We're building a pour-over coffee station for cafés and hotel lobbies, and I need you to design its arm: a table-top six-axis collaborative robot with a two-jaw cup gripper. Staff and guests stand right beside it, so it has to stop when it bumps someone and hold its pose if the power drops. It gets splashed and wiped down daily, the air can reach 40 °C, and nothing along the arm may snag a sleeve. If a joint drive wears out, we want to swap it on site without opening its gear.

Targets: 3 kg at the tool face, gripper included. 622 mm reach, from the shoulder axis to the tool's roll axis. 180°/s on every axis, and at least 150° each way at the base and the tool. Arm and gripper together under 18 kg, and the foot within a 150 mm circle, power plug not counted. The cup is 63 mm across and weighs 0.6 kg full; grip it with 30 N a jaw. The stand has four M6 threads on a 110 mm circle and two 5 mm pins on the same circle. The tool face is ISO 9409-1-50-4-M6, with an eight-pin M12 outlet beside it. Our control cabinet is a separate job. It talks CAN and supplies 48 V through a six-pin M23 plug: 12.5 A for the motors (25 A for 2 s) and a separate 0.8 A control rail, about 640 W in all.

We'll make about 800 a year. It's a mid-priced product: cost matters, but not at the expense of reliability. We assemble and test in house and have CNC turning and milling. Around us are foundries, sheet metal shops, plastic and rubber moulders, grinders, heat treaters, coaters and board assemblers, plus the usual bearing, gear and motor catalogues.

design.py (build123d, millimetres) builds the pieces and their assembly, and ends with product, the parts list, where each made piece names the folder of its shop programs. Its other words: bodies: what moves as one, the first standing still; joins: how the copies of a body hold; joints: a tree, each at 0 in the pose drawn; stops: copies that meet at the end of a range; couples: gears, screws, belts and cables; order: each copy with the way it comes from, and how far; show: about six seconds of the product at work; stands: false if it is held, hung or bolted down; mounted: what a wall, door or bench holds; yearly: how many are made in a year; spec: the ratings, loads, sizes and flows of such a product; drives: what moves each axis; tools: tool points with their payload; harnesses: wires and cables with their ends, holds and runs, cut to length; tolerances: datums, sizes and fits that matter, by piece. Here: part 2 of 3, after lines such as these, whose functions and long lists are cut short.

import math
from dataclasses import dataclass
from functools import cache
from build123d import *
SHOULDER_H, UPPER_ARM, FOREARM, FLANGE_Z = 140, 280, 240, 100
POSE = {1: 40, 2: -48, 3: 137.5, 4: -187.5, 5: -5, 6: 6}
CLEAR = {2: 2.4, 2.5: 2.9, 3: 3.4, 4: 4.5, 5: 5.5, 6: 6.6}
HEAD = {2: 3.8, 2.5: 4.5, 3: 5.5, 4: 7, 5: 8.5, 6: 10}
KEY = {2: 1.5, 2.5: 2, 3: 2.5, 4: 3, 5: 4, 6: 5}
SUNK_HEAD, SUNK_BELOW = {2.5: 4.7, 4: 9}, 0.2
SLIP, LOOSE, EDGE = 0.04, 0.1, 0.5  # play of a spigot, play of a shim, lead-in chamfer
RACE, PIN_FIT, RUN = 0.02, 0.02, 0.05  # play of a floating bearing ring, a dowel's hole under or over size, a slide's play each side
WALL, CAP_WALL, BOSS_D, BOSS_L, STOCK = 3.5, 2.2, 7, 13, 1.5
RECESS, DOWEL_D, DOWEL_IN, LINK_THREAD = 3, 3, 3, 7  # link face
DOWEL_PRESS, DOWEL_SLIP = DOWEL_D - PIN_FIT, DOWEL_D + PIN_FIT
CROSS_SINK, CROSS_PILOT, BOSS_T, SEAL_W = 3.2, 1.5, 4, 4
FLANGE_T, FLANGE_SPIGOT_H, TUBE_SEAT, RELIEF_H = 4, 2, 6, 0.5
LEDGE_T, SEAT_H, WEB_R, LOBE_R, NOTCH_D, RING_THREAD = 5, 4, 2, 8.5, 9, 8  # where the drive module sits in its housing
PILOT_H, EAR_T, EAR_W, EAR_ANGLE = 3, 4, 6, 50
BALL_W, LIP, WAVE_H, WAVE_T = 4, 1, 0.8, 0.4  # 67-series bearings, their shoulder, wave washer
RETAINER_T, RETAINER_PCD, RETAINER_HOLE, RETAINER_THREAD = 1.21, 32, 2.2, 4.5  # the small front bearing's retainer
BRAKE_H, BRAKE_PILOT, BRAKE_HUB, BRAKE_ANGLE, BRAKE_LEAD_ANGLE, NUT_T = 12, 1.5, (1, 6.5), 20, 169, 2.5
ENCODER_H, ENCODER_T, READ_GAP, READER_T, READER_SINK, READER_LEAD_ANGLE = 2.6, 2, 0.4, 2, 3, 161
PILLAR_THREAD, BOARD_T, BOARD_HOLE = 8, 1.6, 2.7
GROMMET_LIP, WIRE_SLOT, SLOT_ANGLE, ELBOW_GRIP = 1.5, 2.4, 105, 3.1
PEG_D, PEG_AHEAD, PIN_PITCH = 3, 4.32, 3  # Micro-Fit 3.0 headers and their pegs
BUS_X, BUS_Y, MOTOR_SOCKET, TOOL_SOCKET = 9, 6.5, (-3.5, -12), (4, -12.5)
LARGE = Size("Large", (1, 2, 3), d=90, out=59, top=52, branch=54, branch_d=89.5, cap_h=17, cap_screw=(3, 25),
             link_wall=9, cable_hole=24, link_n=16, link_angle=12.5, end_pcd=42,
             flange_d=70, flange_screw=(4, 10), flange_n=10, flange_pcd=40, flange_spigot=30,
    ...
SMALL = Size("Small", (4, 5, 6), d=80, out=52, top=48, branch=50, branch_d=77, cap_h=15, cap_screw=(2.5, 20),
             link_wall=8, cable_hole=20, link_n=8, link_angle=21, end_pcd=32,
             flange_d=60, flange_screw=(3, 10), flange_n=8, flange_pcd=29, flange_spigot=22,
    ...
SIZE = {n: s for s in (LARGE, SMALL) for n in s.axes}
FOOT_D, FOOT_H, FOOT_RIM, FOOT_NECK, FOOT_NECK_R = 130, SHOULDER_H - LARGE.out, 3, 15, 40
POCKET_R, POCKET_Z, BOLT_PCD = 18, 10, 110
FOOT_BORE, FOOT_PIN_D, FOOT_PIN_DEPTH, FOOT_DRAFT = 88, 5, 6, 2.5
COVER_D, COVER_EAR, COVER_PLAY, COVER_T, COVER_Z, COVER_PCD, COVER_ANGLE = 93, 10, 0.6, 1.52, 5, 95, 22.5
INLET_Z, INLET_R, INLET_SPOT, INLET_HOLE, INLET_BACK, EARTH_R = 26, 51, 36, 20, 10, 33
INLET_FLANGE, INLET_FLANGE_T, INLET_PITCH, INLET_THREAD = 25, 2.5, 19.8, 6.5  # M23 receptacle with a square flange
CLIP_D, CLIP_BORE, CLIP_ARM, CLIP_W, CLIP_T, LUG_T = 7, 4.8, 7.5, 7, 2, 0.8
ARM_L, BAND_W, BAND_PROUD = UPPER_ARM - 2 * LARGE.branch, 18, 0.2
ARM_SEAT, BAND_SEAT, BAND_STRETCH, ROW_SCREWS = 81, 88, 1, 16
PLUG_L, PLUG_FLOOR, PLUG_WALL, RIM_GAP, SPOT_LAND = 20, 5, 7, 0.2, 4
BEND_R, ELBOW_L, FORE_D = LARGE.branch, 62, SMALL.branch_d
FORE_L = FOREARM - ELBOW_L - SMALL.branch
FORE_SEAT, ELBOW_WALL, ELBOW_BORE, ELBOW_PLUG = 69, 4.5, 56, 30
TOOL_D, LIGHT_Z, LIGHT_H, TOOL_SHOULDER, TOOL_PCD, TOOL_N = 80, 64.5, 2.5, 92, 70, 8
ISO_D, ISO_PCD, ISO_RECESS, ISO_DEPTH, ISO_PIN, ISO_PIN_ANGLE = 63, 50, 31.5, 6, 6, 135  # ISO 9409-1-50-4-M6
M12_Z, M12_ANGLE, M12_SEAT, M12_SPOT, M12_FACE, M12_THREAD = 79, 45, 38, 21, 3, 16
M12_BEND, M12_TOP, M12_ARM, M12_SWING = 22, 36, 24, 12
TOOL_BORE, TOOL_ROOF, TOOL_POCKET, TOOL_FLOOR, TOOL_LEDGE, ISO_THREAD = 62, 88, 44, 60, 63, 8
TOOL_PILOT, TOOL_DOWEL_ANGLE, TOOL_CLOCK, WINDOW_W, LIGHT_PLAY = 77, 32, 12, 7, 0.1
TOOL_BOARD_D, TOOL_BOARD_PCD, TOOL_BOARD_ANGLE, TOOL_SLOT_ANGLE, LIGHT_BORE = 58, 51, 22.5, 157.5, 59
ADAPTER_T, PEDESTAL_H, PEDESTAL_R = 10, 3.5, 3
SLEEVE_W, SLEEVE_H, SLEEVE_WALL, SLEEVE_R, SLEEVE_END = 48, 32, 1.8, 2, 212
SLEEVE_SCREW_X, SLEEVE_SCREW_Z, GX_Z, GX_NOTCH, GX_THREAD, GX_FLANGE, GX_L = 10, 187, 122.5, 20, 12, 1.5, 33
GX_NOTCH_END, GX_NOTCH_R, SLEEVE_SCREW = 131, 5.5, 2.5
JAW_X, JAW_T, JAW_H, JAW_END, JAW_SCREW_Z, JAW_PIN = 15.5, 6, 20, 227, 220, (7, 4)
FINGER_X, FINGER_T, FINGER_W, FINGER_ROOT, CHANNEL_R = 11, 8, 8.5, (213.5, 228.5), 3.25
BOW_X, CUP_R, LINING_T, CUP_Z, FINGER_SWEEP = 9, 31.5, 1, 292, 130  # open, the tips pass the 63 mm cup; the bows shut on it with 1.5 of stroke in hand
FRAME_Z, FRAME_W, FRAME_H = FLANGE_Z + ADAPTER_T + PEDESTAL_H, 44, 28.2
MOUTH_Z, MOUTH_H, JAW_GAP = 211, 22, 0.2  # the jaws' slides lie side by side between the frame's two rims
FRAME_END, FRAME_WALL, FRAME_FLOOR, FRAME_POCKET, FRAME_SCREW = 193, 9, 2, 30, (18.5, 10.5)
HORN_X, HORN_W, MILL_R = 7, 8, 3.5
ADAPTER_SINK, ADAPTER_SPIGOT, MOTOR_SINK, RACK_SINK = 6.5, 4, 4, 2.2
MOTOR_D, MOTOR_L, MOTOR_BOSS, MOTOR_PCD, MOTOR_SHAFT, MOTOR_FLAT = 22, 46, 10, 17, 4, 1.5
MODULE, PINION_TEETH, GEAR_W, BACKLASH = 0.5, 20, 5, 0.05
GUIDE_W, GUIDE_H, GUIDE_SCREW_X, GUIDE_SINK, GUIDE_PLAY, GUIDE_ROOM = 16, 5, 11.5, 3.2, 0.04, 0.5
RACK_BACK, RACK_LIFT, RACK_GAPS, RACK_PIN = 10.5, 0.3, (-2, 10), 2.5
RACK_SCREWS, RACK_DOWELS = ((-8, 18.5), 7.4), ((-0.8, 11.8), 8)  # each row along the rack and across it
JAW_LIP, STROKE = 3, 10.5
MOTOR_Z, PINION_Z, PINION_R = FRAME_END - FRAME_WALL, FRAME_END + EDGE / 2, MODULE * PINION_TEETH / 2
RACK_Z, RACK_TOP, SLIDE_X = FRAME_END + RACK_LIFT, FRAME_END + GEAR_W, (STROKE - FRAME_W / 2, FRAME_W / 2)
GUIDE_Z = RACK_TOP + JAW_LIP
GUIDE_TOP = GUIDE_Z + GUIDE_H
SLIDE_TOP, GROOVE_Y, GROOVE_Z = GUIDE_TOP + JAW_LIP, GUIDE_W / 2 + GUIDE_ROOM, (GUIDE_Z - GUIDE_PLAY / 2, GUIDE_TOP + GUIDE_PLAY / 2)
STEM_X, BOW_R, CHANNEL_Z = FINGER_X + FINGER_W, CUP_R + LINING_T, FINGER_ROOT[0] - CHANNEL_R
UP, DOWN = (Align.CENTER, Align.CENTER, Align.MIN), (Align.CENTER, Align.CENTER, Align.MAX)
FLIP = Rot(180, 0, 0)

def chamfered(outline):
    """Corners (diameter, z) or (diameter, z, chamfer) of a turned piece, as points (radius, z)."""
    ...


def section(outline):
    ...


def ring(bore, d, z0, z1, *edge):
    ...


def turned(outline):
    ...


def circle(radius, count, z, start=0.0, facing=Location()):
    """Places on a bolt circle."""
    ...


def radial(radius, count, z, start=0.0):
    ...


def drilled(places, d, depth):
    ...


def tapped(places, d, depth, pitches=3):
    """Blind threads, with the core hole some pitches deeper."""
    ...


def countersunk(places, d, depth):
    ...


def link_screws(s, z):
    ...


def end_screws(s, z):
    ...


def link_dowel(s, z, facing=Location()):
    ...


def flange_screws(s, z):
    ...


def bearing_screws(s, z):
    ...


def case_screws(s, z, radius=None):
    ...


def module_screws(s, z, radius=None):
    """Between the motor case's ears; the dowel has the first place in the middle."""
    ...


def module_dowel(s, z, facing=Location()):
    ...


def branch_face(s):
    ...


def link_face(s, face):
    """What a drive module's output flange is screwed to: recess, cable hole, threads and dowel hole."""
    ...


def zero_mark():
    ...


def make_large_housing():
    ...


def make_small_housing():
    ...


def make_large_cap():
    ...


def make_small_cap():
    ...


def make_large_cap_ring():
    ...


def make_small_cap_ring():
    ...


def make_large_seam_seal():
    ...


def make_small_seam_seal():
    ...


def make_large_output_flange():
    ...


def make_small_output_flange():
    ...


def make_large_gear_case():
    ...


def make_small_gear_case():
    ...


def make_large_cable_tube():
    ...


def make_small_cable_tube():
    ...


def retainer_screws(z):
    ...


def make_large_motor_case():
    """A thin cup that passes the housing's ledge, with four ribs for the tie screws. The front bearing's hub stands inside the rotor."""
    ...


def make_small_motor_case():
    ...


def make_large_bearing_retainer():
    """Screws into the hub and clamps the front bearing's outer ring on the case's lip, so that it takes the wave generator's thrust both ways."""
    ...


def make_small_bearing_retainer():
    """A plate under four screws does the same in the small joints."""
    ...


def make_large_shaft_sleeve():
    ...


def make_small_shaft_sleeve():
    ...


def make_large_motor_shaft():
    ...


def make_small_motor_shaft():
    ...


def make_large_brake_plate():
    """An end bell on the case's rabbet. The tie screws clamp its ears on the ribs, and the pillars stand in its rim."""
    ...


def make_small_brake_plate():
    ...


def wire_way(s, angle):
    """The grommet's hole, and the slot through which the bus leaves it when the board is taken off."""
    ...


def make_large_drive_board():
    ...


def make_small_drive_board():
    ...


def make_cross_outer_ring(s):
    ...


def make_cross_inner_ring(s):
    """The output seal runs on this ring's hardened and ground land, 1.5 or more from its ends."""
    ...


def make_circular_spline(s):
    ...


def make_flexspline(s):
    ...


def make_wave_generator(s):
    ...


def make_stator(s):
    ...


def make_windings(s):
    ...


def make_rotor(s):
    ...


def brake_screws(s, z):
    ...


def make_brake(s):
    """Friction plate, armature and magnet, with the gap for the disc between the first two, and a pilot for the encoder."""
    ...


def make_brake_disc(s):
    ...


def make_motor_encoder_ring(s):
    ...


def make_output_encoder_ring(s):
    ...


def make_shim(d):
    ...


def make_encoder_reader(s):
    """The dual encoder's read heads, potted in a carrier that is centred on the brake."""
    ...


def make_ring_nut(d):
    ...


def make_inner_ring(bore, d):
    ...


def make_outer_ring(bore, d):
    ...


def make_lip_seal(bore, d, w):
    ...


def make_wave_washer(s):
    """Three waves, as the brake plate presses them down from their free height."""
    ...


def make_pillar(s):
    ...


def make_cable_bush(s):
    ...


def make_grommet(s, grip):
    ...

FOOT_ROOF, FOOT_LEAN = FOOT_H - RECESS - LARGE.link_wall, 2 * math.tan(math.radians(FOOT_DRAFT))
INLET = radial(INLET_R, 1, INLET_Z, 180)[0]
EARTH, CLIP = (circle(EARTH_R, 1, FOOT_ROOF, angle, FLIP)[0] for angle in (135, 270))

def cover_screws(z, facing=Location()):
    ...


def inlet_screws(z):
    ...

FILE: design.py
def foot_room():
    past = 2 * STOCK
    with BuildPart() as room:
        revolve(section([(0, -past), (FOOT_BORE + FOOT_LEAN * past, -past), (FOOT_BORE - FOOT_LEAN * FOOT_ROOF, FOOT_ROOF), (0, FOOT_ROOF)]), Axis.Z)
        fillet(room.faces().sort_by(Axis.Z)[-1].edges(), 3)
    return room.part


def foot_skin(stock=0):
    with BuildPart() as casting:
        revolve(section([(0, -stock), (FOOT_D + FOOT_LEAN * stock, -stock), (FOOT_D - FOOT_LEAN * FOOT_RIM, FOOT_RIM),
                         (LARGE.d + 0.3, FOOT_H - FOOT_NECK), (LARGE.d - 0.3, FOOT_H + stock), (0, FOOT_H + stock)]), Axis.Z)
        fillet([e for e in casting.edges().filter_by(GeomType.CIRCLE) if abs(2 * e.radius - LARGE.d - 0.3) < 0.01], FOOT_NECK_R)
        with BuildPart(mode=Mode.SUBTRACT) as pockets:
            with Locations(*circle(FOOT_D / 2, 4, POCKET_Z, 45)):
                Cone(POCKET_R - 1.5, POCKET_R + 0.5, FOOT_ROOF - POCKET_Z, align=UP)
            fillet(pockets.edges().filter_by(GeomType.CIRCLE).group_by(Axis.Z)[0], 1)
    return casting.part


def make_foot():
    with BuildPart() as foot:
        add(foot_skin())
        add(foot_room(), mode=Mode.SUBTRACT)
        link_face(LARGE, Pos(0, 0, FOOT_H))
        drilled(circle(BOLT_PCD / 2, 4, POCKET_Z, 45), CLEAR[6], POCKET_Z)
        drilled(circle(BOLT_PCD / 2, 2, 0, 90, FLIP), FOOT_PIN_D, FOOT_PIN_DEPTH)
        drilled([FLIP], COVER_D + COVER_PLAY, COVER_Z)
        drilled(cover_screws(0, FLIP), COVER_EAR + COVER_PLAY, COVER_Z)
        tapped(cover_screws(COVER_Z, FLIP), 3, 6)
        drilled([INLET * FLIP], INLET_SPOT, FOOT_D / 2 - INLET_R)
        drilled([INLET], INLET_HOLE, INLET_R - EARTH_R)
        tapped([INLET * p for p in inlet_screws(0)], 2.5, INLET_THREAD, 2)
        tapped([EARTH, CLIP], 3, 6)
    return foot.part


def foot_cover_plan():
    """The ears lie between the foot's bolts and pins."""
    with BuildSketch() as plan:
        Circle(COVER_D / 2)
        with Locations(*cover_screws(0)):
            Circle(COVER_EAR / 2)
    return plan.sketch


def make_foot_cover():
    with BuildPart() as cover:
        extrude(foot_cover_plan(), COVER_T)
        drilled(cover_screws(COVER_T), CLEAR[3], COVER_T)
    return cover.part


def make_foot_clip():
    with BuildPart() as clip:
        with BuildSketch(Plane.XZ):
            with Locations((-CLIP_ARM, 0)):
                Rectangle(CLIP_ARM + 3.5, CLIP_T, align=Align.MIN)
            with Locations((-CLIP_ARM, CLIP_D / 2)):
                Circle(CLIP_D / 2)
                Circle(CLIP_BORE / 2, mode=Mode.SUBTRACT)
        extrude(amount=CLIP_W / 2, both=True)
        Hole(CLEAR[3] / 2)
    return clip.part


def make_base_socket():
    with BuildPart() as socket:
        with BuildSketch():
            RectangleRounded(INLET_FLANGE, INLET_FLANGE, (INLET_FLANGE - INLET_PITCH) / 2)
        extrude(amount=INLET_FLANGE_T)
        drilled(inlet_screws(INLET_FLANGE_T), BOARD_HOLE, INLET_FLANGE_T)
        revolve(section([(0, -INLET_BACK), (17, -INLET_BACK), (17, -4), (INLET_HOLE - 0.2, -4, EDGE), (INLET_HOLE - 0.2, 0), (21, 0), (21, 6),
                         (23, 7), (23, 18, 1), (19, 18), (19, 6), (0, 6)]), Axis.Z)
        with Locations(*circle(5.5, 6, 6)):
            Cylinder(1, 9, align=UP)
    return socket.part


# ================================================================ upper arm and forearm
# Each tube is one casting with the floor that is screwed to its housing. Only the spigot's face seats; the rim stands clear.
# The open end is a dry spigot joint with a row of countersunk screws: with these out, the tube comes off and lays the screws inside bare.
ARM_TUBE = LARGE, LARGE.d, ARM_L - RELIEF_H, ARM_SEAT, ARM_L - PLUG_L
FORE_TUBE = SMALL, FORE_D, FORE_L, FORE_SEAT, FORE_L - ELBOW_PLUG - 1


def tube_room(s, d, length, seat, seat_z):
    """The cored hollow; it leaves stock at the seat, on the floor and in the cable hole."""
    floor, neck, hole, past = PLUG_FLOOR + STOCK, seat - 2 * STOCK, s.cable_hole - 2 * STOCK, 2 * STOCK
    with BuildPart() as room:
        with BuildSketch(Plane.XZ) as half:
            Polygon(*chamfered([(0, -RECESS - past), (hole, -RECESS - past), (hole, floor), (seat, floor), (seat, seat_z - 10), (neck, seat_z - 4),
                                (neck, length + past), (0, length + past)]), align=None)
            fillet(half.vertices().sort_by_distance((seat / 2, floor, 0))[0], 4)
        revolve(axis=Axis.Z)
    return room.part


def tube_outline(s, d, length, seat, seat_z):
    spigot, spot = s.flange_d - SLIP, s.end_pcd + 2 * SPOT_LAND
    end = [(d, ARM_L - BAND_W), (BAND_SEAT, ARM_L - BAND_W), (BAND_SEAT, length, 0.3)] if s is LARGE else [(d, length, 0.3)]
    return [(s.cable_hole, -RECESS, 1), (spigot, -RECESS, EDGE), (spigot, RIM_GAP), (d, RIM_GAP, 0.3), *end, (seat, length, EDGE), (seat, seat_z),
            (spot, seat_z), (spot, PLUG_FLOOR), (s.cable_hole, PLUG_FLOOR)]


def band_screws(z, radius=BAND_SEAT / 2):
    return radial(radius, ROW_SCREWS, z, 180 / ROW_SCREWS)


def floor_holes(s):
    drilled(end_screws(s, PLUG_FLOOR), CLEAR[s.flange_screw[0]], PLUG_FLOOR + RECESS)
    drilled(link_dowel(s, PLUG_FLOOR), DOWEL_PRESS, PLUG_FLOOR + RECESS)


def arm_tube(sizes, row):
    with BuildPart() as tube:
        revolve(section(tube_outline(*sizes)), Axis.Z)
        add(tube_room(*sizes), mode=Mode.SUBTRACT)
        floor_holes(sizes[0])
        countersunk(row, 4, 6)
    return tube.part


ARM_ROW, FORE_ROW = band_screws(ARM_L - BAND_W / 2), band_screws(FORE_L - ELBOW_PLUG / 2, FORE_D / 2)


def make_upper_arm_tube():
    return arm_tube(ARM_TUBE, ARM_ROW)


def make_forearm_tube():
    return arm_tube(FORE_TUBE, FORE_ROW)


def make_grey_band():
    """As moulded: it is stretched onto its seat, and grips it."""
    return turned(ring(BAND_SEAT - BAND_STRETCH, LARGE.d + 2 * BAND_PROUD - BAND_STRETCH, 0, BAND_W))


def tube_end_outline():
    """It seats in the branch's recess, and its far end stops on the step in the tube."""
    s, d, bore = LARGE, ARM_SEAT - SLIP, ARM_SEAT - 2 * PLUG_WALL
    return [(s.cable_hole, -RECESS, 1), (s.flange_d - SLIP, -RECESS, EDGE), (s.flange_d - SLIP, RELIEF_H), (d, RELIEF_H, EDGE), (d, PLUG_L, EDGE),
            (bore, PLUG_L, EDGE), (bore, PLUG_FLOOR, 1), (s.cable_hole, PLUG_FLOOR, 1)]


def make_elbow_tube_end():
    with BuildPart() as end:
        revolve(section(tube_end_outline()), Axis.Z)
        floor_holes(LARGE)
        drilled(band_screws(BAND_W / 2, ARM_SEAT / 2), 4, PLUG_WALL + 1)
    return end.part


def bend_sections(wall):
    """Circles round the elbow's quarter bend, narrowing from the joint to the forearm."""
    sections = []
    for angle in range(0, 91, 15):
        a = math.radians(angle)
        plane = Plane((BEND_R * (1 - math.cos(a)), 0, -BEND_R * math.sin(a)), x_dir=(math.cos(a), 0, math.sin(a)), z_dir=(math.sin(a), 0, -math.cos(a)))
        sections.append(Face(Wire.make_circle(LARGE.r + (FORE_D / 2 - LARGE.r) * angle / 90 - wall, plane)).rotate(Axis(plane.origin, plane.z_dir), 20))
    return sections


ELBOW_AXIS = Plane((0, 0, -BEND_R), x_dir=(0, 0, -1), z_dir=(1, 0, 0)).location


@cache
def elbow_skin(stock=0):
    end = ELBOW_L + ELBOW_PLUG + stock
    spigot = FORE_SEAT - SLIP + 2 * stock
    with BuildPart() as skin:
        loft(bend_sections(0))
        add(ELBOW_AXIS * turned([(0, BEND_R), (FORE_D, BEND_R), (FORE_D, ELBOW_L + stock), (spigot, ELBOW_L + stock), (spigot, end, 1), (0, end)]))
        if stock:
            Cylinder(LARGE.r, stock, align=UP)
    return skin.part


@cache
def elbow_room():
    end = ELBOW_L + ELBOW_PLUG + 2 * STOCK
    with BuildPart() as room:
        loft(bend_sections(ELBOW_WALL))
        split(bisect_by=Plane.XY.offset(-RECESS - LARGE.link_wall), keep=Keep.BOTTOM)
        fillet(room.faces().filter_by(Plane.XY).sort_by(Axis.Z)[-1].edges(), 3)
        add(ELBOW_AXIS * turned([(0, BEND_R), (FORE_D - 2 * ELBOW_WALL, BEND_R), (ELBOW_BORE, ELBOW_L - 1), (ELBOW_BORE, end), (0, end)]))
    return room.part


def elbow_screws(radius):
    """Flush screws with painted heads hold the forearm on its spigot"""
    return band_screws(ELBOW_PLUG / 2, radius)


ELBOW_THREADS = [ELBOW_AXIS * Pos(0, 0, ELBOW_L) * place for place in elbow_screws(FORE_SEAT / 2)]


def make_elbow():
    with BuildPart() as elbow:
        add(elbow_skin())
        add(elbow_room(), mode=Mode.SUBTRACT)
        link_face(LARGE, Location())
        drilled(ELBOW_THREADS, 4, (FORE_SEAT - ELBOW_BORE) / 2 + 1)
    return elbow.part


# ================================================================ tool unit
def tool_screws(z):
    return circle(TOOL_PCD / 2, TOOL_N, z, 180 / TOOL_N)


def tool_board_screws(z):
    return circle(TOOL_BOARD_PCD / 2, 4, z, TOOL_BOARD_ANGLE)


def tool_dowel(z, facing=Location()):
    return circle(TOOL_PCD / 2, 1, z, TOOL_DOWEL_ANGLE, facing)


def light_windows(z):
    return circle((TOOL_BORE + TOOL_PILOT) / 4, TOOL_N, z)


TOOL_FACE = Pos(0, 0, SMALL.out) * FLIP * Rot(0, 0, TOOL_CLOCK)


def tool_base_outline():
    z, floor = SMALL.out, SMALL.out + RECESS
    return [(SMALL.cable_hole, floor, 1), (SMALL.flange_d, floor), (SMALL.flange_d, z, EDGE), (TOOL_D, z, 0.3), (TOOL_D, LIGHT_Z),
            (TOOL_PILOT, LIGHT_Z, 0.3), (TOOL_PILOT, TOOL_LEDGE), (TOOL_POCKET, TOOL_LEDGE), (TOOL_POCKET, TOOL_FLOOR), (SMALL.cable_hole, TOOL_FLOOR, 1)]


def make_tool_base():
    with BuildPart() as base:
        revolve(section(tool_base_outline()), Axis.Z)
        tapped([TOOL_FACE * p for p in link_screws(SMALL, 0)], 3, LINK_THREAD)
        drilled([TOOL_FACE * p for p in link_dowel(SMALL, 0)], DOWEL_SLIP, TOOL_FLOOR - SMALL.out)
        tapped(tool_screws(TOOL_LEDGE), 3, 7)
        drilled(tool_dowel(TOOL_LEDGE), DOWEL_PRESS, 7)
        tapped(tool_board_screws(TOOL_LEDGE), 2.5, 5.2)
    return base.part


def make_light_ring():
    """A band with a tongue toward each LED. It carries no load: the flange clears it."""
    top = LIGHT_Z + LIGHT_H - LIGHT_PLAY
    with BuildPart() as light:
        revolve(section(ring(TOOL_PILOT + 2 * LIGHT_PLAY, TOOL_D, LIGHT_Z, top)), Axis.Z)
        with Locations(*circle(LIGHT_BORE / 2, TOOL_N, LIGHT_Z)):
            Box((TOOL_PILOT - LIGHT_BORE) / 2 + EDGE, WINDOW_W - EDGE, top - LIGHT_Z, align=(Align.MIN, Align.CENTER, Align.MIN))
    return light.part


M12 = radial(M12_SEAT, 1, M12_Z, M12_ANGLE)[0]
TOOL_SCREW_Z = TOOL_SHOULDER - 5


def tool_flange_outline():
    """The spigot passes through the light ring and seats in the tool base, metal on metal."""
    z, floor, spigot = LIGHT_Z + LIGHT_H, FLANGE_Z - ISO_DEPTH, TOOL_PILOT - SLIP
    return [(0, TOOL_ROOF), (TOOL_BORE, TOOL_ROOF), (TOOL_BORE, TOOL_LEDGE, EDGE), (spigot, TOOL_LEDGE, 0.3), (spigot, z), (TOOL_D, z),
            (TOOL_D, TOOL_SHOULDER, 1), (ISO_D, TOOL_SHOULDER), (ISO_D, FLANGE_Z, EDGE), (ISO_RECESS, FLANGE_Z, EDGE), (ISO_RECESS, floor), (0, floor)]


def make_tool_flange():
    with BuildPart() as flange:
        revolve(section(tool_flange_outline()), Axis.Z)
        with Locations(*light_windows(TOOL_LEDGE)):
            Box(TOOL_PILOT - TOOL_BORE, WINDOW_W, LIGHT_Z + LIGHT_H - TOOL_LEDGE, align=UP, mode=Mode.SUBTRACT)
        drilled(tool_dowel(TOOL_LEDGE, FLIP), DOWEL_SLIP, DOWEL_IN + 2)
        drilled(tool_screws(TOOL_SHOULDER), HEAD[3] + 0.5, TOOL_SHOULDER - TOOL_SCREW_Z)
        drilled(tool_screws(TOOL_SHOULDER), CLEAR[3], TOOL_SHOULDER - TOOL_LEDGE)
        tapped(circle(ISO_PCD / 2, 4, FLANGE_Z), 6, ISO_THREAD, 2)
        drilled(circle(ISO_PCD / 2, 1, FLANGE_Z, ISO_PIN_ANGLE), ISO_PIN + PIN_FIT / 2, ISO_DEPTH + 1)
        drilled([M12 * FLIP], M12_SPOT, TOOL_D / 2 - M12_SEAT)
        drilled([M12], M12_THREAD, 10)
    return flange.part


def make_tool_board():
    with BuildPart() as board:
        with BuildSketch():
            Circle(TOOL_BOARD_D / 2)
            wire_way(SMALL, TOOL_SLOT_ANGLE)
        extrude(amount=BOARD_T)
        drilled(tool_board_screws(BOARD_T), BOARD_HOLE, BOARD_T)
        drilled([Pos(TOOL_SOCKET[0] - PEG_AHEAD, TOOL_SOCKET[1], BOARD_T)], PEG_D, BOARD_T)
    return board.part


def make_tool_socket():
    return turned([(0, -11), (12, -11), (12, -7), (M12_THREAD, -7), (M12_THREAD, 0), (19, 0), (19, M12_FACE, EDGE), (12, M12_FACE),
                   (12, -5), (8.4, -5), (8.4, 2), (0, 2)])


M12_PLUG = M12 * Pos(0, 0, M12_FACE) * Rot(0, 0, 180 + M12_SWING)


def make_angled_plug_nut():
    with BuildPart() as nut:
        revolve(section([(10, -7), (12, -7), (12, 0), (19, 0, EDGE), (19, 7, EDGE), (10, 7)]), Axis.Z)
        with Locations(*circle(9.5, 24, 0)):
            Box(0.7, 0.7, 7, rotation=(0, 0, 45), align=UP, mode=Mode.SUBTRACT)
    return nut.part


def make_angled_plug():
    with BuildPart() as plug:
        revolve(section([(0, 3), (10, 3), (10, 7), (20, 7, 1), (20, 12), (19, 13), (19, M12_TOP, 1.5), (12, M12_TOP), (12, M12_TOP - 1), (0, M12_TOP - 1)]), Axis.Z)
        add(Pos(0, 0, M12_BEND) * Rot(0, 90, 0) * turned([(0, 0), (18, 0), (18, M12_ARM - 8, 1), (13, M12_ARM - 8), (13, M12_ARM, 1), (0, M12_ARM)]))
        with BuildSketch(Plane.YZ.offset(M12_ARM - 6)):
            with Locations((0, M12_BEND)):
                RegularPolygon(7.5, 6, major_radius=False)
        extrude(amount=4)
        add(turned(ring(4.5, 5.5, M12_TOP - 2.5, M12_TOP)), mode=Mode.SUBTRACT)  # the screw in its lid
        extrude(cross_recess(2.5, M12_TOP - 1), -1, mode=Mode.SUBTRACT)
    return plug.part


# ================================================================ gripper
def frame_screws(z):
    return [Pos(i * FRAME_SCREW[0], k * FRAME_SCREW[1], z) * FLIP for i in (-1, 1) for k in (-1, 1)]


def sleeve_screws(y):
    return [side * Pos(i * SLEEVE_SCREW_X, y, SLEEVE_SCREW_Z) * Rot(-90, 0, 0) for side in SIDES for i in (-1, 1)]


def jaw_holes(x):
    """The finger's screw and its two dowels."""
    return [Pos(x, k * JAW_PIN[0], JAW_SCREW_Z - k * JAW_PIN[1]) * Rot(0, 90, 0) for k in (0, -1, 1)]


SIDES = Location(), Rot(0, 0, 180)
GX = radial(FRAME_W / 2, 1, GX_Z)[0]
ADAPTER_SCREW_Z = FLANGE_Z + 4


def adapter_outline():
    return [(0, FLANGE_Z - ADAPTER_SPIGOT), (ISO_RECESS - SLIP, FLANGE_Z - ADAPTER_SPIGOT, EDGE), (ISO_RECESS - SLIP, FLANGE_Z), (ISO_D, FLANGE_Z, 0.3)]


def make_gripper_adapter():
    top = FLANGE_Z + ADAPTER_T
    with BuildPart() as adapter:
        revolve(section([*adapter_outline(), (ISO_D, top), (0, top)]), Axis.Z)
        with BuildSketch(Plane.XY.offset(top)):
            RectangleRounded(SLEEVE_W, SLEEVE_H, SLEEVE_R)
        extrude(amount=PEDESTAL_H)
        fillet(adapter.faces().filter_by(Plane.XY).filter_by_position(Axis.Z, top - 0.1, top + 0.1)[0].inner_wires()[0].edges(), PEDESTAL_R)
        with Locations(*circle(ISO_PCD / 2, 2, top, 90)):
            CounterBoreHole(CLEAR[6] / 2, HEAD[6] / 2 + 0.5, ADAPTER_SINK)
        drilled(circle(ISO_PCD / 2, 1, FLANGE_Z, ISO_PIN_ANGLE, FLIP), ISO_PIN - PIN_FIT, ISO_DEPTH + 1)
        drilled(frame_screws(FLANGE_Z), HEAD[3] + 0.5, ADAPTER_SCREW_Z - FLANGE_Z)
        drilled(frame_screws(FLANGE_Z), CLEAR[3], FRAME_Z - FLANGE_Z)
    return adapter.part

def make_gripper_frame():
    with BuildPart() as frame:
        with Locations((0, 0, FRAME_Z)):
            Box(FRAME_W, FRAME_H, FRAME_END - FRAME_Z, align=UP)
        with BuildSketch(Plane.XZ.offset(FRAME_H / 2 - FRAME_FLOOR)):  # motor bay, open toward the adapter
            with Locations((0, MOTOR_Z)):
                RectangleRounded(FRAME_POCKET, FRAME_END - FRAME_Z, MILL_R, align=(Align.CENTER, Align.MAX))
        extrude(amount=-FRAME_H, mode=Mode.SUBTRACT)
        # each jaw runs between the horns and a rim, which are cut in one set-up with the motor's pilot; the horns carry the bar over the pinion
        with Locations(*circle((HORN_X + FRAME_W / 2) / 2, 2, FRAME_END)):
            Box(FRAME_W / 2 - HORN_X, HORN_W, GUIDE_Z - FRAME_END, align=UP)
        with Locations(*circle((MOUTH_H + FRAME_H) / 4, 2, FRAME_END, 90)):
            Box((FRAME_H - MOUTH_H) / 2, FRAME_W, MOUTH_Z - FRAME_END, align=UP)
        drilled([Pos(0, 0, FRAME_END)], MOTOR_BOSS, FRAME_WALL)
        drilled(circle(MOTOR_PCD / 2, 2, FRAME_END, 90), CLEAR[2], FRAME_WALL)
        drilled(circle(MOTOR_PCD / 2, 2, FRAME_END, 90), HEAD[2] + 0.4, MOTOR_SINK)
        tapped(guide_screws(GUIDE_Z), 3, 7.5)
        tapped(frame_screws(FRAME_Z), 3, 7.5)
        tapped(sleeve_screws(FRAME_H / 2), SLEEVE_SCREW, 7)
        drilled([GX], GX_THREAD, (FRAME_W - FRAME_POCKET) / 2)
    return frame.part


def make_gripper_sleeve():
    with BuildPart() as sleeve:
        with BuildSketch(Plane.XY.offset(FRAME_Z)):
            RectangleRounded(SLEEVE_W, SLEEVE_H, SLEEVE_R)
            RectangleRounded(SLEEVE_W - 2 * SLEEVE_WALL, SLEEVE_H - 2 * SLEEVE_WALL, SLEEVE_R - SLEEVE_WALL, mode=Mode.SUBTRACT)
        extrude(amount=SLEEVE_END - FRAME_Z)
        with BuildSketch(Plane.YZ):
            with Locations((0, FRAME_Z)):
                RectangleRounded(GX_NOTCH, 2 * (GX_NOTCH_END - FRAME_Z), GX_NOTCH_R)
        extrude(amount=SLEEVE_W, mode=Mode.SUBTRACT)
        countersunk(sleeve_screws(SLEEVE_H / 2), SLEEVE_SCREW, 3)
    return sleeve.part


def make_jaw():
    """A long slide whose groove takes the guide bar above and below, so that the finger's moment never reaches the rack."""
    (x0, x1), (low, high), inner, outer, foot = SLIDE_X, GROOVE_Z, HORN_W / 2 + RUN, MOUTH_H / 2 - RUN, SLIDE_TOP + JAW_GAP
    with BuildPart() as jaw:
        with BuildSketch(Plane.YZ.offset(x0)):
            Polygon((inner, RACK_TOP), (outer, RACK_TOP), (outer, SLIDE_TOP), (JAW_GAP / 2, SLIDE_TOP), (JAW_GAP / 2, high), (GROOVE_Y, high),
                    (GROOVE_Y, low), (inner, low), align=None)
        extrude(amount=x1 - x0)
        with BuildSketch(Plane.YZ.offset(STROKE)):  # the blade's foot passes over the other jaw's slide
            Polygon((JAW_GAP / 2, SLIDE_TOP), (outer, SLIDE_TOP), (outer, MOUTH_Z), (-JAW_H / 2, MOUTH_Z), (-JAW_H / 2, foot), (JAW_GAP / 2, foot), align=None)
        extrude(amount=x1 - STROKE)
        with Locations((JAW_X + JAW_T / 2, 0, MOUTH_Z)):
            Box(JAW_T, JAW_H, JAW_END - MOUTH_Z, align=UP)
        with BuildSketch(Plane.YZ.offset(STROKE)):  # channel for the finger's tongue
            with Locations((0, JAW_END)):
                RectangleRounded(FINGER_T + 2 * RUN, 2 * (JAW_END - CHANNEL_Z), CHANNEL_R)
        extrude(amount=STEM_X - STROKE, mode=Mode.SUBTRACT)
        screw, *pins = jaw_holes(JAW_X + JAW_T)
        drilled([screw], CLEAR[4], JAW_T)
        drilled(pins, 2 + PIN_FIT, JAW_T)
        drilled(guide_screws(MOUTH_Z), 2 * MILL_R, MOUTH_Z - GUIDE_TOP)  # ways in for the bar's screws
        drilled(rack_holes(RACK_SCREWS, RACK_TOP), 2, JAW_LIP)
        drilled(rack_holes(RACK_DOWELS, RACK_TOP), RACK_PIN + PIN_FIT, JAW_LIP + 1)
        drilled(rack_holes(RACK_DOWELS, RACK_TOP), RACK_PIN - 0.2, JAW_LIP + 1.6)
    return jaw.part


def guide_screws(z):
    return circle(GUIDE_SCREW_X, 2, z)


def rack_holes(row, z):
    return [Pos(x, row[1], z) * FLIP for x in row[0]]


def finger_plan():
    """Root, stem and the bow that goes round the cup; x across the gripper, y along it."""
    tip, outer = FINGER_SWEEP - 90, BOW_R + FINGER_W
    toe, heel = (math.degrees(math.asin((x - BOW_X) / r)) - 90 for x, r in ((FINGER_X, BOW_R), (STEM_X, outer)))
    with BuildSketch() as plan:
        with BuildLine():
            inside = CenterArc((BOW_X, CUP_Z), BOW_R, toe, tip - toe)
            outside = CenterArc((BOW_X, CUP_Z), outer, heel, tip - heel)
            Line(inside @ 1, outside @ 1)
            Polyline(outside @ 0, (STEM_X, FINGER_ROOT[0]), (FINGER_X, FINGER_ROOT[0]), inside @ 0)
        make_face()
        fillet(plan.vertices().sort_by_distance(outside @ 0)[0], MILL_R)
    return plan.sketch


def make_finger():
    with BuildPart() as finger:
        with Locations((FINGER_X, 0, FINGER_ROOT[0])):
            Box(JAW_X - FINGER_X, JAW_H, FINGER_ROOT[1] - FINGER_ROOT[0], align=(Align.MIN, Align.CENTER, Align.MIN))
            Box(2 * CUP_R, FINGER_T, CUP_Z, align=(Align.MIN, Align.CENTER, Align.MIN))
        extrude(Plane.XZ * finger_plan(), JAW_H / 2, both=True, mode=Mode.INTERSECT)
        screw, *pins = jaw_holes(STEM_X)
        drilled([screw], 4, FINGER_W)
        drilled(pins, 2 + PIN_FIT, FINGER_W)
    return finger.part


def make_finger_lining():
    """Bonded into the bow, so that a wet cup doesn't slip."""
    toe, tip = math.degrees(math.asin((FINGER_X - BOW_X) / CUP_R)) - 90, FINGER_SWEEP - 90
    with BuildPart() as lining:
        with BuildSketch(Plane.XZ):
            with BuildLine():
                inside = CenterArc((BOW_X, CUP_Z), CUP_R, toe, tip - toe)
                outside = CenterArc((BOW_X, CUP_Z), BOW_R, toe, tip - toe)
                Line(inside @ 0, outside @ 0)
                Line(inside @ 1, outside @ 1)
            make_face()
        extrude(amount=FINGER_T / 2, both=True)
    return lining.part


def make_pinion():
    """Involute teeth, 20 degrees."""
    base, root, tip = PINION_R * math.cos(math.radians(20)), PINION_R - 1.25 * MODULE, PINION_R + MODULE

    def involute(r):
        a = math.acos(min(base / r, 1))
        return math.tan(a) - a

    half = (math.pi * MODULE / 2 - BACKLASH) / (2 * PINION_R) + involute(PINION_R)
    flank = [(r * math.cos(half - involute(r)), r * math.sin(half - involute(r))) for r in (root - 0.2, base, PINION_R, tip)]
    with BuildSketch() as tooth:
        with BuildLine():
            Polyline((flank[0][0], 0), flank[0], flank[1])
            ThreePointArc(*flank[1:])
            Line(flank[3], (flank[3][0], 0))
            mirror(about=Plane.XZ)
        make_face()
    with BuildPart() as pinion:
        with BuildSketch():
            Circle(root)
            with PolarLocations(0, PINION_TEETH):
                add(tooth.sketch)
        extrude(amount=GEAR_W - EDGE)
        extrude(d_shaft(SLIP), GEAR_W, mode=Mode.SUBTRACT)
    return pinion.part


def d_shaft(play=0):
    with BuildSketch() as shaft:
        Circle((MOTOR_SHAFT + play) / 2)
        with Locations((MOTOR_FLAT + play / 2 + 1, 0)):
            Rectangle(2, MOTOR_SHAFT, mode=Mode.SUBTRACT)
    return shaft.sketch


def make_rack():
    step, lean = math.pi * MODULE, math.tan(math.radians(20))
    mouth, floor = step / 4 + BACKLASH / 2 + MODULE * lean, step / 4 + BACKLASH / 2 - 1.25 * MODULE * lean
    tip, root = PINION_R - MODULE, PINION_R + 1.25 * MODULE
    with BuildPart() as rack:
        with BuildSketch(Plane.XY.offset(RACK_Z)):
            with Locations((SLIDE_X[0], tip)):
                Rectangle(SLIDE_X[1] - SLIDE_X[0], RACK_BACK - tip, align=Align.MIN)
            with Locations(*[(k * step, 0) for k in range(*RACK_GAPS)]):
                Polygon((-mouth, tip), (mouth, tip), (floor, root), (-floor, root), align=None, mode=Mode.SUBTRACT)
        extrude(amount=RACK_TOP - RACK_Z)
        with Locations(*rack_holes(RACK_SCREWS, RACK_Z)):
            CounterBoreHole(CLEAR[2] / 2, HEAD[2] / 2 + 0.2, RACK_SINK)
        drilled(rack_holes(RACK_DOWELS, RACK_Z), RACK_PIN - PIN_FIT, GEAR_W)
    return rack.part


def make_guide_bar():
    with BuildPart() as bar:
        with Locations((0, 0, GUIDE_Z)):
            Box(FRAME_W, GUIDE_W, GUIDE_H, align=UP)
        drilled(guide_screws(GUIDE_TOP), HEAD[3] + 0.5, GUIDE_SINK)
        drilled(guide_screws(GUIDE_TOP), CLEAR[3], GUIDE_H)
    return bar.part


def make_gripper_motor():
    rear, gear = MOTOR_Z - MOTOR_L, MOTOR_Z - 18
    with BuildPart() as motor:
        revolve(section([(0, rear), (MOTOR_D - 0.4, rear, 1), (MOTOR_D - 0.4, gear), (MOTOR_D, gear), (MOTOR_D, MOTOR_Z, EDGE),
                         (MOTOR_BOSS - SLIP, MOTOR_Z), (MOTOR_BOSS - SLIP, MOTOR_Z + 2, 0.3), (MOTOR_SHAFT + 0.06, MOTOR_Z + 2),
                         (MOTOR_SHAFT + 0.06, MOTOR_Z - 8.1), (0, MOTOR_Z - 8.1)]), Axis.Z)
        drilled(circle(MOTOR_PCD / 2, 2, MOTOR_Z, 90), 2, 4)
    return motor.part


def make_gripper_motor_shaft():
    with BuildPart() as shaft:
        with Locations((0, 0, PINION_Z)):
            Cylinder(MOTOR_SHAFT / 2, PINION_Z - MOTOR_Z + 8, align=DOWN)
        extrude(Plane.XY.offset(PINION_Z) * d_shaft(), GEAR_W - EDGE)
    return shaft.part


def make_gripper_socket():
    return turned([(0, -9), (9, -9), (9, -7), (GX_THREAD, -7), (GX_THREAD, 0), (15, 0), (15, GX_FLANGE), (GX_THREAD, GX_FLANGE),
                   (GX_THREAD, 8), (9.6, 8), (9.6, 1), (0, 1)])


def make_gripper_plug():
    with BuildPart() as plug:
        revolve(section([(0, 1.5), (9.3, 1.5), (9.3, 8), (GX_THREAD, 8), (GX_THREAD, 2.5), (15, 2.5, EDGE), (15, 10.5, 1), (11, 10.5),
                         (11, 14), (11.8, 14), (11.8, 24, EDGE), (10, 24), (10, 26), (11, 26), (11, 28), (8, 28), (8, GX_L), (0, GX_L)]), Axis.Z)
        with Locations(*circle(7.5, 24, 3.5)):
            Box(0.5, 0.5, 5.5, rotation=(0, 0, 45), align=UP, mode=Mode.SUBTRACT)
        with Locations((0, 0, GX_L - 2)):  # cable clamp with its two screws
            Box(14, 3, 4)
            with Locations((5.4, 0), (-5.4, 0)):
                Cylinder(1.5, 6, rotation=(90, 0, 0))
    return plug.part


# ================================================================ standard parts
def hexagon(across_flats, z):
    with BuildSketch(Plane.XY.offset(z)) as socket:
        RegularPolygon(across_flats / 2, 6, major_radius=False)
    return socket.sketch


@cache
def make_cap_screw(d, length):
    with BuildPart() as screw:
        revolve(section([(0, -length), (d, -length, 0.12 * d), (d, 0), (HEAD[d], 0), (HEAD[d], d, 0.1 * d), (0, d)]), Axis.Z)
        extrude(hexagon(KEY[d], d), -0.55 * d, mode=Mode.SUBTRACT)
    return screw.part


def cross_recess(d, z):
    with BuildSketch(Plane.XY.offset(z)) as cross:
        Rectangle(1.15 * d, 0.25 * d)
        Rectangle(0.25 * d, 1.15 * d)
    return cross.sketch


@cache
def make_sunk_screw(d, length, cross=False):
    with BuildPart() as screw:
        revolve(section([(0, -length), (d, -length, 0.1 * d), (d, (d - SUNK_HEAD[d]) / 2), (SUNK_HEAD[d], 0), (0, 0)]), Axis.Z)
        extrude(cross_recess(d, 0) if cross else hexagon(KEY[d] - 0.5, 0), -0.44 * d, mode=Mode.SUBTRACT)
    return screw.part


def make_set_screw(d, length):
    with BuildPart() as screw:
        Cylinder(d / 2, length, align=DOWN)
        extrude(hexagon(d / 2, 0), -length / 2, mode=Mode.SUBTRACT)
    return screw.part


def make_dowel(d, length):
    return turned([(0, 0), (d, 0, 0.1 * d), (d, length, 0.1 * d), (0, length)])


# ================================================================ where the links stand
def on_face(face, s):
    """The frame of a joint's output that is screwed to this link face."""
    return face * Pos(0, 0, s.out)


def on_output(output, s, face):
    """The frame of the piece whose link face is screwed to this output."""
    return output * Pos(0, 0, -s.out) * face.inverse()


FOOT = Rot(0, 0, -POSE[1])
HOUSING, OUTPUT = {}, {}
OUTPUT[1] = on_face(FOOT * Pos(0, 0, FOOT_H), LARGE)
HOUSING[1] = OUTPUT[1] * Rot(0, 0, POSE[1] - 90)
OUTPUT[2] = on_face(HOUSING[1] * branch_face(LARGE), LARGE)
HOUSING[2] = OUTPUT[2] * Rot(0, 0, POSE[2] + 90)
ARM = HOUSING[2] * branch_face(LARGE)
ARM_END = ARM * Pos(0, 0, ARM_L) * FLIP
HOUSING[3] = ARM_END * branch_face(LARGE).inverse()
OUTPUT[3] = HOUSING[3] * Rot(0, 0, POSE[3] + 180)
ELBOW = on_output(OUTPUT[3], LARGE, Location())
FORE = ELBOW * ELBOW_AXIS * Pos(0, 0, ELBOW_L)
FORE_END = FORE * Pos(0, 0, FORE_L) * FLIP
HOUSING[4] = FORE_END * branch_face(SMALL).inverse()
OUTPUT[4] = HOUSING[4] * Rot(0, 0, -POSE[4] - 90)
HOUSING[5] = on_output(OUTPUT[4], SMALL, branch_face(SMALL))
OUTPUT[5] = HOUSING[5] * Rot(0, 0, -POSE[5])
HOUSING[6] = on_output(OUTPUT[5], SMALL, branch_face(SMALL))
OUTPUT[6] = HOUSING[6] * Rot(0, 0, TOOL_CLOCK - POSE[6])
TOOL = on_output(OUTPUT[6], SMALL, TOOL_FACE)

LINKS = "base", "shoulder", "upper arm", "forearm", "wrist 1", "wrist 2", "tool"
HOUSING_BODY = {n: LINKS[n if n < 3 else n - 1] for n in SIZE}
OUTPUT_BODY = {n: LINKS[n - 1 if n < 3 else n] for n in SIZE}


@cache
def joint_places(s):
    """Each piece of a joint: the side that carries it, and where its copies sit."""
    here, bearings = [Location()], [Pos(0, 0, s.front_z), Pos(0, 0, s.plate_z)]
    return {
        "housing": ("housing", here),
        "cap": ("housing", here),
        "cap ring": ("housing", here),
        "cap screw": ("housing", circle(s.cap_screw_r, 4, s.cap_seat, 45)),
        "gear case": ("housing", here),
        "module screw": ("housing", module_screws(s, s.case_z + LEDGE_T)),
        "module dowel": ("housing", module_dowel(s, s.case_z - 6)),
        "output bearing outer ring": ("housing", here),
        "output bearing inner ring": ("output", here),
        "bearing screw": ("housing", bearing_screws(s, s.cross_z + CROSS_SINK)),
        "output seal": ("housing", [Pos(0, 0, s.cross_z)]),
        "output flange": ("output", here),
        "seam seal": ("housing", here),
        "cable bush": ("output", here),
        "flange screw": ("output", flange_screws(s, s.flange_seat)),
        "flange dowel": ("output", link_dowel(s, -s.out - RECESS - DOWEL_IN)),
        "link screw": ("output", link_screws(s, FLANGE_T - s.out)),
        "flexspline": ("output", here),
        "flexspline screw": ("output", circle(s.boss_pcd / 2, s.boss_n, s.boss_z + BOSS_T)),
        "cable tube": ("output", here),
        "circular spline": ("housing", here),
        "spline screw": ("housing", circle(s.spline_pcd / 2, s.spline_n, s.spline_top)),
        "wave generator": ("rotor", here),
        "motor case": ("housing", here),
        "case screw": ("housing", case_screws(s, (s.case_top if s is LARGE else s.case_z) + EAR_T)),
        "shaft seal": ("housing", [Pos(0, 0, s.case_z + SEAL_W) * FLIP]),
        "motor bearing outer ring": ("housing", bearings),
        "motor bearing inner ring": ("rotor", bearings),
        "bearing retainer": ("housing", [Pos(0, 0, s.floor_z)]),
        "retainer screw": ("housing", retainer_screws(s.floor_z + RETAINER_T) if s is SMALL else []),
        "shaft sleeve": ("rotor", here),
        "wave washer": ("housing", [Pos(0, 0, s.plate_z + BALL_W)]),
        "motor shaft": ("rotor", here),
        "shaft nut": ("rotor", [Pos(0, 0, s.spline_z) * FLIP, Pos(0, 0, s.shaft_top - NUT_T)]),
        "stator": ("housing", here),
        "windings": ("housing", here),
        "rotor": ("rotor", here),
        "brake plate": ("housing", here),
        "brake": ("housing", here),
        "brake disc": ("rotor", here),
        "brake screw": ("housing", brake_screws(s, s.reader_top - READER_SINK)),
        "tube bearing outer ring": ("rotor", [Pos(0, 0, s.tube_bearing_z)]),
        "tube bearing inner ring": ("output", [Pos(0, 0, s.tube_bearing_z)]),
        "motor ring shim": ("rotor", [Pos(0, 0, s.brake_z + BRAKE_HUB[1])]),
        "output ring shim": ("output", [Pos(0, 0, s.neck_z)]),
        "motor encoder ring": ("rotor", here),
        "output encoder ring": ("output", here),
        "tube nut": ("output", [Pos(0, 0, s.encoder_top)]),
        "encoder reader": ("housing", here),
        "pillar": ("housing", circle(s.pillar_r, 4, s.plate_top)),
        "drive board": ("housing", [Pos(0, 0, s.board_z)]),
        "board screw": ("housing", circle(s.pillar_r, 4, s.board_z + BOARD_T)),
    }


def fitted(s, role, piece):
    """The copies of a piece in all three joints of a size."""
    side, places = joint_places(s)[role]
    return [(OUTPUT if side == "output" else HOUSING)[n] * place * piece for n in s.axes for place in places]


def placed(frame, places, piece):
    return [frame * place * piece for place in places]


def both_jaws(places, piece):
    return [TOOL * side * place * piece for side in SIDES for place in places]


if __name__ == "__main__":
    assembly = Compound(children=[
        FOOT * make_foot(),  # Foot-1
        FOOT * Pos(0, 0, COVER_Z - COVER_T) * make_foot_cover(),  # Foot cover-1
        *placed(FOOT, cover_screws(COVER_Z - COVER_T, FLIP), make_cap_screw(3, 6)),  # Cover screw
        FOOT * INLET * make_base_socket(),  # Base socket-1
        *placed(FOOT * INLET, inlet_screws(INLET_FLANGE_T), make_cap_screw(2.5, 8)),  # Inlet screw
        FOOT * EARTH * Pos(0, 0, LUG_T) * make_cap_screw(3, 6),  # Earth screw-1
        FOOT * CLIP * make_foot_clip(),  # Foot clip-1
        FOOT * CLIP * Pos(0, 0, CLIP_T) * make_cap_screw(3, 6),  # Clip screw-1
        *fitted(LARGE, "housing", make_large_housing()),  # Large housing
        *fitted(LARGE, "cap", make_large_cap()),  # Large cap
        *fitted(LARGE, "cap ring", make_large_cap_ring()),  # Large cap ring
        *fitted(LARGE, "cap screw", make_cap_screw(*LARGE.cap_screw)),  # Large cap screw
        *fitted(LARGE, "gear case", make_large_gear_case()),  # Large gear case
        *fitted(LARGE, "module screw", make_cap_screw(3, 12)),  # Large module screw
        *fitted(LARGE, "module dowel", make_dowel(DOWEL_D, 10)),  # Large module dowel
        *fitted(LARGE, "output bearing outer ring", make_cross_outer_ring(LARGE)),  # Large output bearing outer ring
        *fitted(LARGE, "output bearing inner ring", make_cross_inner_ring(LARGE)),  # Large output bearing inner ring
        *fitted(LARGE, "bearing screw", make_cap_screw(*LARGE.cross_screw)),  # Large bearing screw
        *fitted(LARGE, "output seal", make_lip_seal(*LARGE.seal, SEAL_W)),  # Large output seal
        *fitted(LARGE, "seam seal", make_large_seam_seal()),  # Large seam seal
        *fitted(LARGE, "output flange", make_large_output_flange()),  # Large output flange
        *fitted(LARGE, "cable bush", make_cable_bush(LARGE)),  # Large cable bush
        *fitted(LARGE, "flange screw", make_cap_screw(*LARGE.flange_screw)),  # Large flange screw
        *fitted(LARGE, "flange dowel", make_dowel(DOWEL_D, 14)),  # Large flange dowel
        *fitted(LARGE, "link screw", make_cap_screw(3, 10)),  # Large link screw
        *fitted(LARGE, "flexspline", make_flexspline(LARGE)),  # Large flexspline
        *fitted(LARGE, "flexspline screw", make_cap_screw(*LARGE.boss_screw)),  # Large flexspline screw
        *fitted(LARGE, "cable tube", make_large_cable_tube()),  # Large cable tube
        *fitted(LARGE, "circular spline", make_circular_spline(LARGE)),  # Large circular spline
        *fitted(LARGE, "spline screw", make_cap_screw(*LARGE.spline_screw)),  # Large spline screw
        *fitted(LARGE, "wave generator", make_wave_generator(LARGE)),  # Large wave generator
        *fitted(LARGE, "motor case", make_large_motor_case()),  # Large motor case
        *fitted(LARGE, "case screw", make_cap_screw(*LARGE.case_screw)),  # Large case screw
        *fitted(LARGE, "shaft seal", make_lip_seal(*LARGE.shaft_seal, SEAL_W)),  # Large shaft seal
        *fitted(LARGE, "motor bearing outer ring", make_outer_ring(LARGE.shaft_d, LARGE.ball_d)),  # Large motor bearing outer ring
        *fitted(LARGE, "motor bearing inner ring", make_inner_ring(LARGE.shaft_d, LARGE.ball_d)),  # Large motor bearing inner ring
        *fitted(LARGE, "bearing retainer", make_large_bearing_retainer()),  # Large bearing retainer
        *fitted(LARGE, "shaft sleeve", make_large_shaft_sleeve()),  # Large shaft sleeve
        *fitted(LARGE, "wave washer", make_wave_washer(LARGE)),  # Large wave washer
        *fitted(LARGE, "motor shaft", make_large_motor_shaft()),  # Large motor shaft
        *fitted(LARGE, "shaft nut", make_ring_nut(LARGE.end_d)),  # Large shaft nut
        *fitted(LARGE, "stator", make_stator(LARGE)),  # Large stator
        *fitted(LARGE, "windings", make_windings(LARGE)),  # Large windings
        *fitted(LARGE, "rotor", make_rotor(LARGE)),  # Large rotor
        *fitted(LARGE, "brake plate", make_large_brake_plate()),  # Large brake plate
        *fitted(LARGE, "brake", make_brake(LARGE)),  # Large brake
        *fitted(LARGE, "brake disc", make_brake_disc(LARGE)),  # Large brake disc
        *fitted(LARGE, "brake screw", make_cap_screw(2.5, 18)),  # Large brake screw
        *fitted(LARGE, "tube bearing outer ring", make_outer_ring(LARGE.tube_d, LARGE.tube_bearing)),  # Large tube bearing outer ring
        *fitted(LARGE, "tube bearing inner ring", make_inner_ring(LARGE.tube_d, LARGE.tube_bearing)),  # Large tube bearing inner ring
        *fitted(LARGE, "motor ring shim", make_shim(LARGE.end_d)),  # Large motor ring shim
        *fitted(LARGE, "output ring shim", make_shim(LARGE.neck_d)),  # Large output ring shim
        *fitted(LARGE, "motor encoder ring", make_motor_encoder_ring(LARGE)),  # Large motor encoder ring
        *fitted(LARGE, "output encoder ring", make_output_encoder_ring(LARGE)),  # Large output encoder ring
        *fitted(LARGE, "tube nut", make_ring_nut(LARGE.neck_d)),  # Large tube nut
        *fitted(LARGE, "encoder reader", make_encoder_reader(LARGE)),  # Large encoder reader
        *fitted(LARGE, "pillar", make_pillar(LARGE)),  # Large pillar
        *fitted(LARGE, "drive board", make_large_drive_board()),  # Large drive board
        *[HOUSING[n] * Pos(0, 0, LARGE.board_z) * make_grommet(LARGE, LARGE.grip) for n in (1, 2)],  # Large grommet
        HOUSING[3] * Pos(0, 0, LARGE.board_z) * make_grommet(LARGE, ELBOW_GRIP),  # Elbow grommet-1
        *fitted(LARGE, "board screw", make_cap_screw(2.5, 6)),  # Large board screw
        *fitted(SMALL, "housing", make_small_housing()),  # Small housing
        *fitted(SMALL, "cap", make_small_cap()),  # Small cap
        *fitted(SMALL, "cap ring", make_small_cap_ring()),  # Small cap ring
        *fitted(SMALL, "cap screw", make_cap_screw(*SMALL.cap_screw)),  # Small cap screw
        *fitted(SMALL, "gear case", make_small_gear_case()),  # Small gear case
        *fitted(SMALL, "module screw", make_cap_screw(3, 12)),  # Small module screw
        *fitted(SMALL, "module dowel", make_dowel(DOWEL_D, 10)),  # Small module dowel
        *fitted(SMALL, "output bearing outer ring", make_cross_outer_ring(SMALL)),  # Small output bearing outer ring
        *fitted(SMALL, "output bearing inner ring", make_cross_inner_ring(SMALL)),  # Small output bearing inner ring
        *fitted(SMALL, "bearing screw", make_cap_screw(*SMALL.cross_screw)),  # Small bearing screw
        *fitted(SMALL, "output seal", make_lip_seal(*SMALL.seal, SEAL_W)),  # Small output seal
        *fitted(SMALL, "seam seal", make_small_seam_seal()),  # Small seam seal
        *fitted(SMALL, "output flange", make_small_output_flange()),  # Small output flange
        *fitted(SMALL, "cable bush", make_cable_bush(SMALL)),  # Small cable bush
        *fitted(SMALL, "flange screw", make_cap_screw(*SMALL.flange_screw)),  # Small flange screw
        *fitted(SMALL, "flange dowel", make_dowel(DOWEL_D, 14)),  # Small flange dowel
        *fitted(SMALL, "link screw", make_cap_screw(3, 10)),  # Small link screw
        *fitted(SMALL, "flexspline", make_flexspline(SMALL)),  # Small flexspline
        *fitted(SMALL, "flexspline screw", make_cap_screw(*SMALL.boss_screw)),  # Small flexspline screw
        *fitted(SMALL, "cable tube", make_small_cable_tube()),  # Small cable tube
        *fitted(SMALL, "circular spline", make_circular_spline(SMALL)),  # Small circular spline
        *fitted(SMALL, "spline screw", make_cap_screw(*SMALL.spline_screw)),  # Small spline screw
        *fitted(SMALL, "wave generator", make_wave_generator(SMALL)),  # Small wave generator
        *fitted(SMALL, "motor case", make_small_motor_case()),  # Small motor case
        *fitted(SMALL, "case screw", make_cap_screw(*SMALL.case_screw)),  # Small case screw
        *fitted(SMALL, "shaft seal", make_lip_seal(*SMALL.shaft_seal, SEAL_W)),  # Small shaft seal
        *fitted(SMALL, "motor bearing outer ring", make_outer_ring(SMALL.shaft_d, SMALL.ball_d)),  # Small motor bearing outer ring
        *fitted(SMALL, "motor bearing inner ring", make_inner_ring(SMALL.shaft_d, SMALL.ball_d)),  # Small motor bearing inner ring
        *fitted(SMALL, "bearing retainer", make_small_bearing_retainer()),  # Small bearing retainer
        *fitted(SMALL, "retainer screw", make_cap_screw(2, 5)),  # Small retainer screw
        *fitted(SMALL, "shaft sleeve", make_small_shaft_sleeve()),  # Small shaft sleeve
        *fitted(SMALL, "wave washer", make_wave_washer(SMALL)),  # Small wave washer
        *fitted(SMALL, "motor shaft", make_small_motor_shaft()),  # Small motor shaft
        *fitted(SMALL, "shaft nut", make_ring_nut(SMALL.end_d)),  # Small shaft nut
        *fitted(SMALL, "stator", make_stator(SMALL)),  # Small stator
        *fitted(SMALL, "windings", make_windings(SMALL)),  # Small windings
        *fitted(SMALL, "rotor", make_rotor(SMALL)),  # Small rotor
        *fitted(SMALL, "brake plate", make_small_brake_plate()),  # Small brake plate
        *fitted(SMALL, "brake", make_brake(SMALL)),  # Small brake
        *fitted(SMALL, "brake disc", make_brake_disc(SMALL)),  # Small brake disc
        *fitted(SMALL, "brake screw", make_cap_screw(2.5, 18)),  # Small brake screw
        *fitted(SMALL, "tube bearing outer ring", make_outer_ring(SMALL.tube_d, SMALL.tube_bearing)),  # Small tube bearing outer ring
        *fitted(SMALL, "tube bearing inner ring", make_inner_ring(SMALL.tube_d, SMALL.tube_bearing)),  # Small tube bearing inner ring
        *fitted(SMALL, "motor ring shim", make_shim(SMALL.end_d)),  # Small motor ring shim
        *fitted(SMALL, "output ring shim", make_shim(SMALL.neck_d)),  # Small output ring shim
        *fitted(SMALL, "motor encoder ring", make_motor_encoder_ring(SMALL)),  # Small motor encoder ring
        *fitted(SMALL, "output encoder ring", make_output_encoder_ring(SMALL)),  # Small output encoder ring
        *fitted(SMALL, "tube nut", make_ring_nut(SMALL.neck_d)),  # Small tube nut
        *fitted(SMALL, "encoder reader", make_encoder_reader(SMALL)),  # Small encoder reader
        *fitted(SMALL, "pillar", make_pillar(SMALL)),  # Small pillar
        *fitted(SMALL, "drive board", make_small_drive_board()),  # Small drive board
        *[HOUSING[n] * Pos(0, 0, SMALL.board_z) * make_grommet(SMALL, SMALL.grip) for n in SMALL.axes],  # Small grommet
        *fitted(SMALL, "board screw", make_cap_screw(2.5, 6)),  # Small board screw
        *[HOUSING[n] * zero_mark() * Pos(0, 0, -EDGE) * make_set_screw(3, 3) for n in SMALL.axes],  # Zero mark screw
        ARM * make_upper_arm_tube(),  # Upper arm tube-1
        ARM_END * make_elbow_tube_end(),  # Elbow tube end-1
        ARM_END * make_grey_band(),  # Grey band-1
        *placed(ARM_END, band_screws(BAND_W / 2, BAND_SEAT / 2 - SUNK_BELOW), make_sunk_screw(4, 10)),  # Band screw
        *[end * p * make_cap_screw(4, 16) for end in (ARM, ARM_END) for p in end_screws(LARGE, PLUG_FLOOR)],  # Upper arm screw
        ELBOW * make_elbow(),  # Elbow-1
        FORE_END * make_forearm_tube(),  # Forearm tube-1
        *placed(FORE, elbow_screws(FORE_D / 2 - SUNK_BELOW), make_sunk_screw(4, 10)),  # Elbow screw
        *placed(FORE_END, end_screws(SMALL, PLUG_FLOOR), make_cap_screw(3, 14)),  # Forearm screw
        *[end * link_dowel(s, -RECESS - DOWEL_IN)[0] * make_dowel(DOWEL_D, 10) for end, s in ((ARM, LARGE), (ARM_END, LARGE), (FORE_END, SMALL))],  # Tube end dowel
        TOOL * make_tool_base(),  # Tool base-1
        TOOL * Pos(0, 0, TOOL_LEDGE) * make_tool_board(),  # Tool board-1
        TOOL * Pos(0, 0, TOOL_LEDGE) * make_grommet(SMALL, SMALL.grip),  # Tool grommet-1
        *placed(TOOL, tool_board_screws(TOOL_LEDGE + BOARD_T), make_cap_screw(2.5, 6)),  # Tool board screw
        TOOL * make_light_ring(),  # Light ring-1
        TOOL * tool_dowel(TOOL_LEDGE - 6)[0] * make_dowel(DOWEL_D, 10),  # Tool dowel-1
        TOOL * make_tool_flange(),  # Tool flange-1
        *placed(TOOL, tool_screws(TOOL_SCREW_Z), make_cap_screw(3, 30)),  # Tool flange screw
        TOOL * M12 * make_tool_socket(),  # Tool socket-1

        TOOL * M12_PLUG * make_angled_plug_nut(),  # Angled plug nut-1
        TOOL * M12_PLUG * make_angled_plug(),  # Angled plug-1
        TOOL * make_gripper_adapter(),  # Gripper adapter-1
        *placed(TOOL, circle(ISO_PCD / 2, 2, FLANGE_Z + ADAPTER_T - ADAPTER_SINK, 90), make_cap_screw(6, 10)),  # Adapter screw
        *placed(TOOL, circle(ISO_PCD / 2, 1, FLANGE_Z - ISO_DEPTH, ISO_PIN_ANGLE), make_dowel(ISO_PIN, 12)),  # Adapter dowel
        TOOL * make_gripper_frame(),  # Gripper frame-1
        *placed(TOOL, frame_screws(ADAPTER_SCREW_Z), make_cap_screw(3, 16)),  # Frame screw
        TOOL * make_gripper_sleeve(),  # Gripper sleeve-1
        *placed(TOOL, sleeve_screws(SLEEVE_H / 2 - SUNK_BELOW), make_sunk_screw(SLEEVE_SCREW, 8, cross=True)),  # Sleeve screw
        TOOL * GX * make_gripper_socket(),  # Gripper socket-1
        TOOL * GX * make_gripper_plug(),  # Gripper plug-1
        TOOL * make_gripper_motor(),  # Gripper motor-1
        TOOL * make_gripper_motor_shaft(),  # Gripper motor shaft-1
        *placed(TOOL, circle(MOTOR_PCD / 2, 2, FRAME_END - MOTOR_SINK, 90), make_cap_screw(2, 8)),  # Gripper motor screw
        TOOL * Pos(0, 0, PINION_Z) * make_pinion(),  # Pinion-1
        TOOL * make_guide_bar(),  # Guide bar-1
        *placed(TOOL, guide_screws(GUIDE_TOP - GUIDE_SINK), make_cap_screw(3, 8)),  # Guide screw
        *placed(TOOL, SIDES, make_jaw()),  # Jaw
        *placed(TOOL, SIDES, make_rack()),  # Rack
        *both_jaws(rack_holes(RACK_SCREWS, RACK_Z + RACK_SINK), make_cap_screw(2, 5)),  # Rack screw
        *both_jaws(rack_holes(RACK_DOWELS, RACK_TOP + 2), make_dowel(RACK_PIN, 6)),  # Rack dowel
        *placed(TOOL, SIDES, make_finger_lining()),  # Finger lining
        *placed(TOOL, SIDES, make_finger()),  # Finger
        *both_jaws(jaw_holes(JAW_X + JAW_T)[:1], make_cap_screw(4, 10)),  # Finger screw
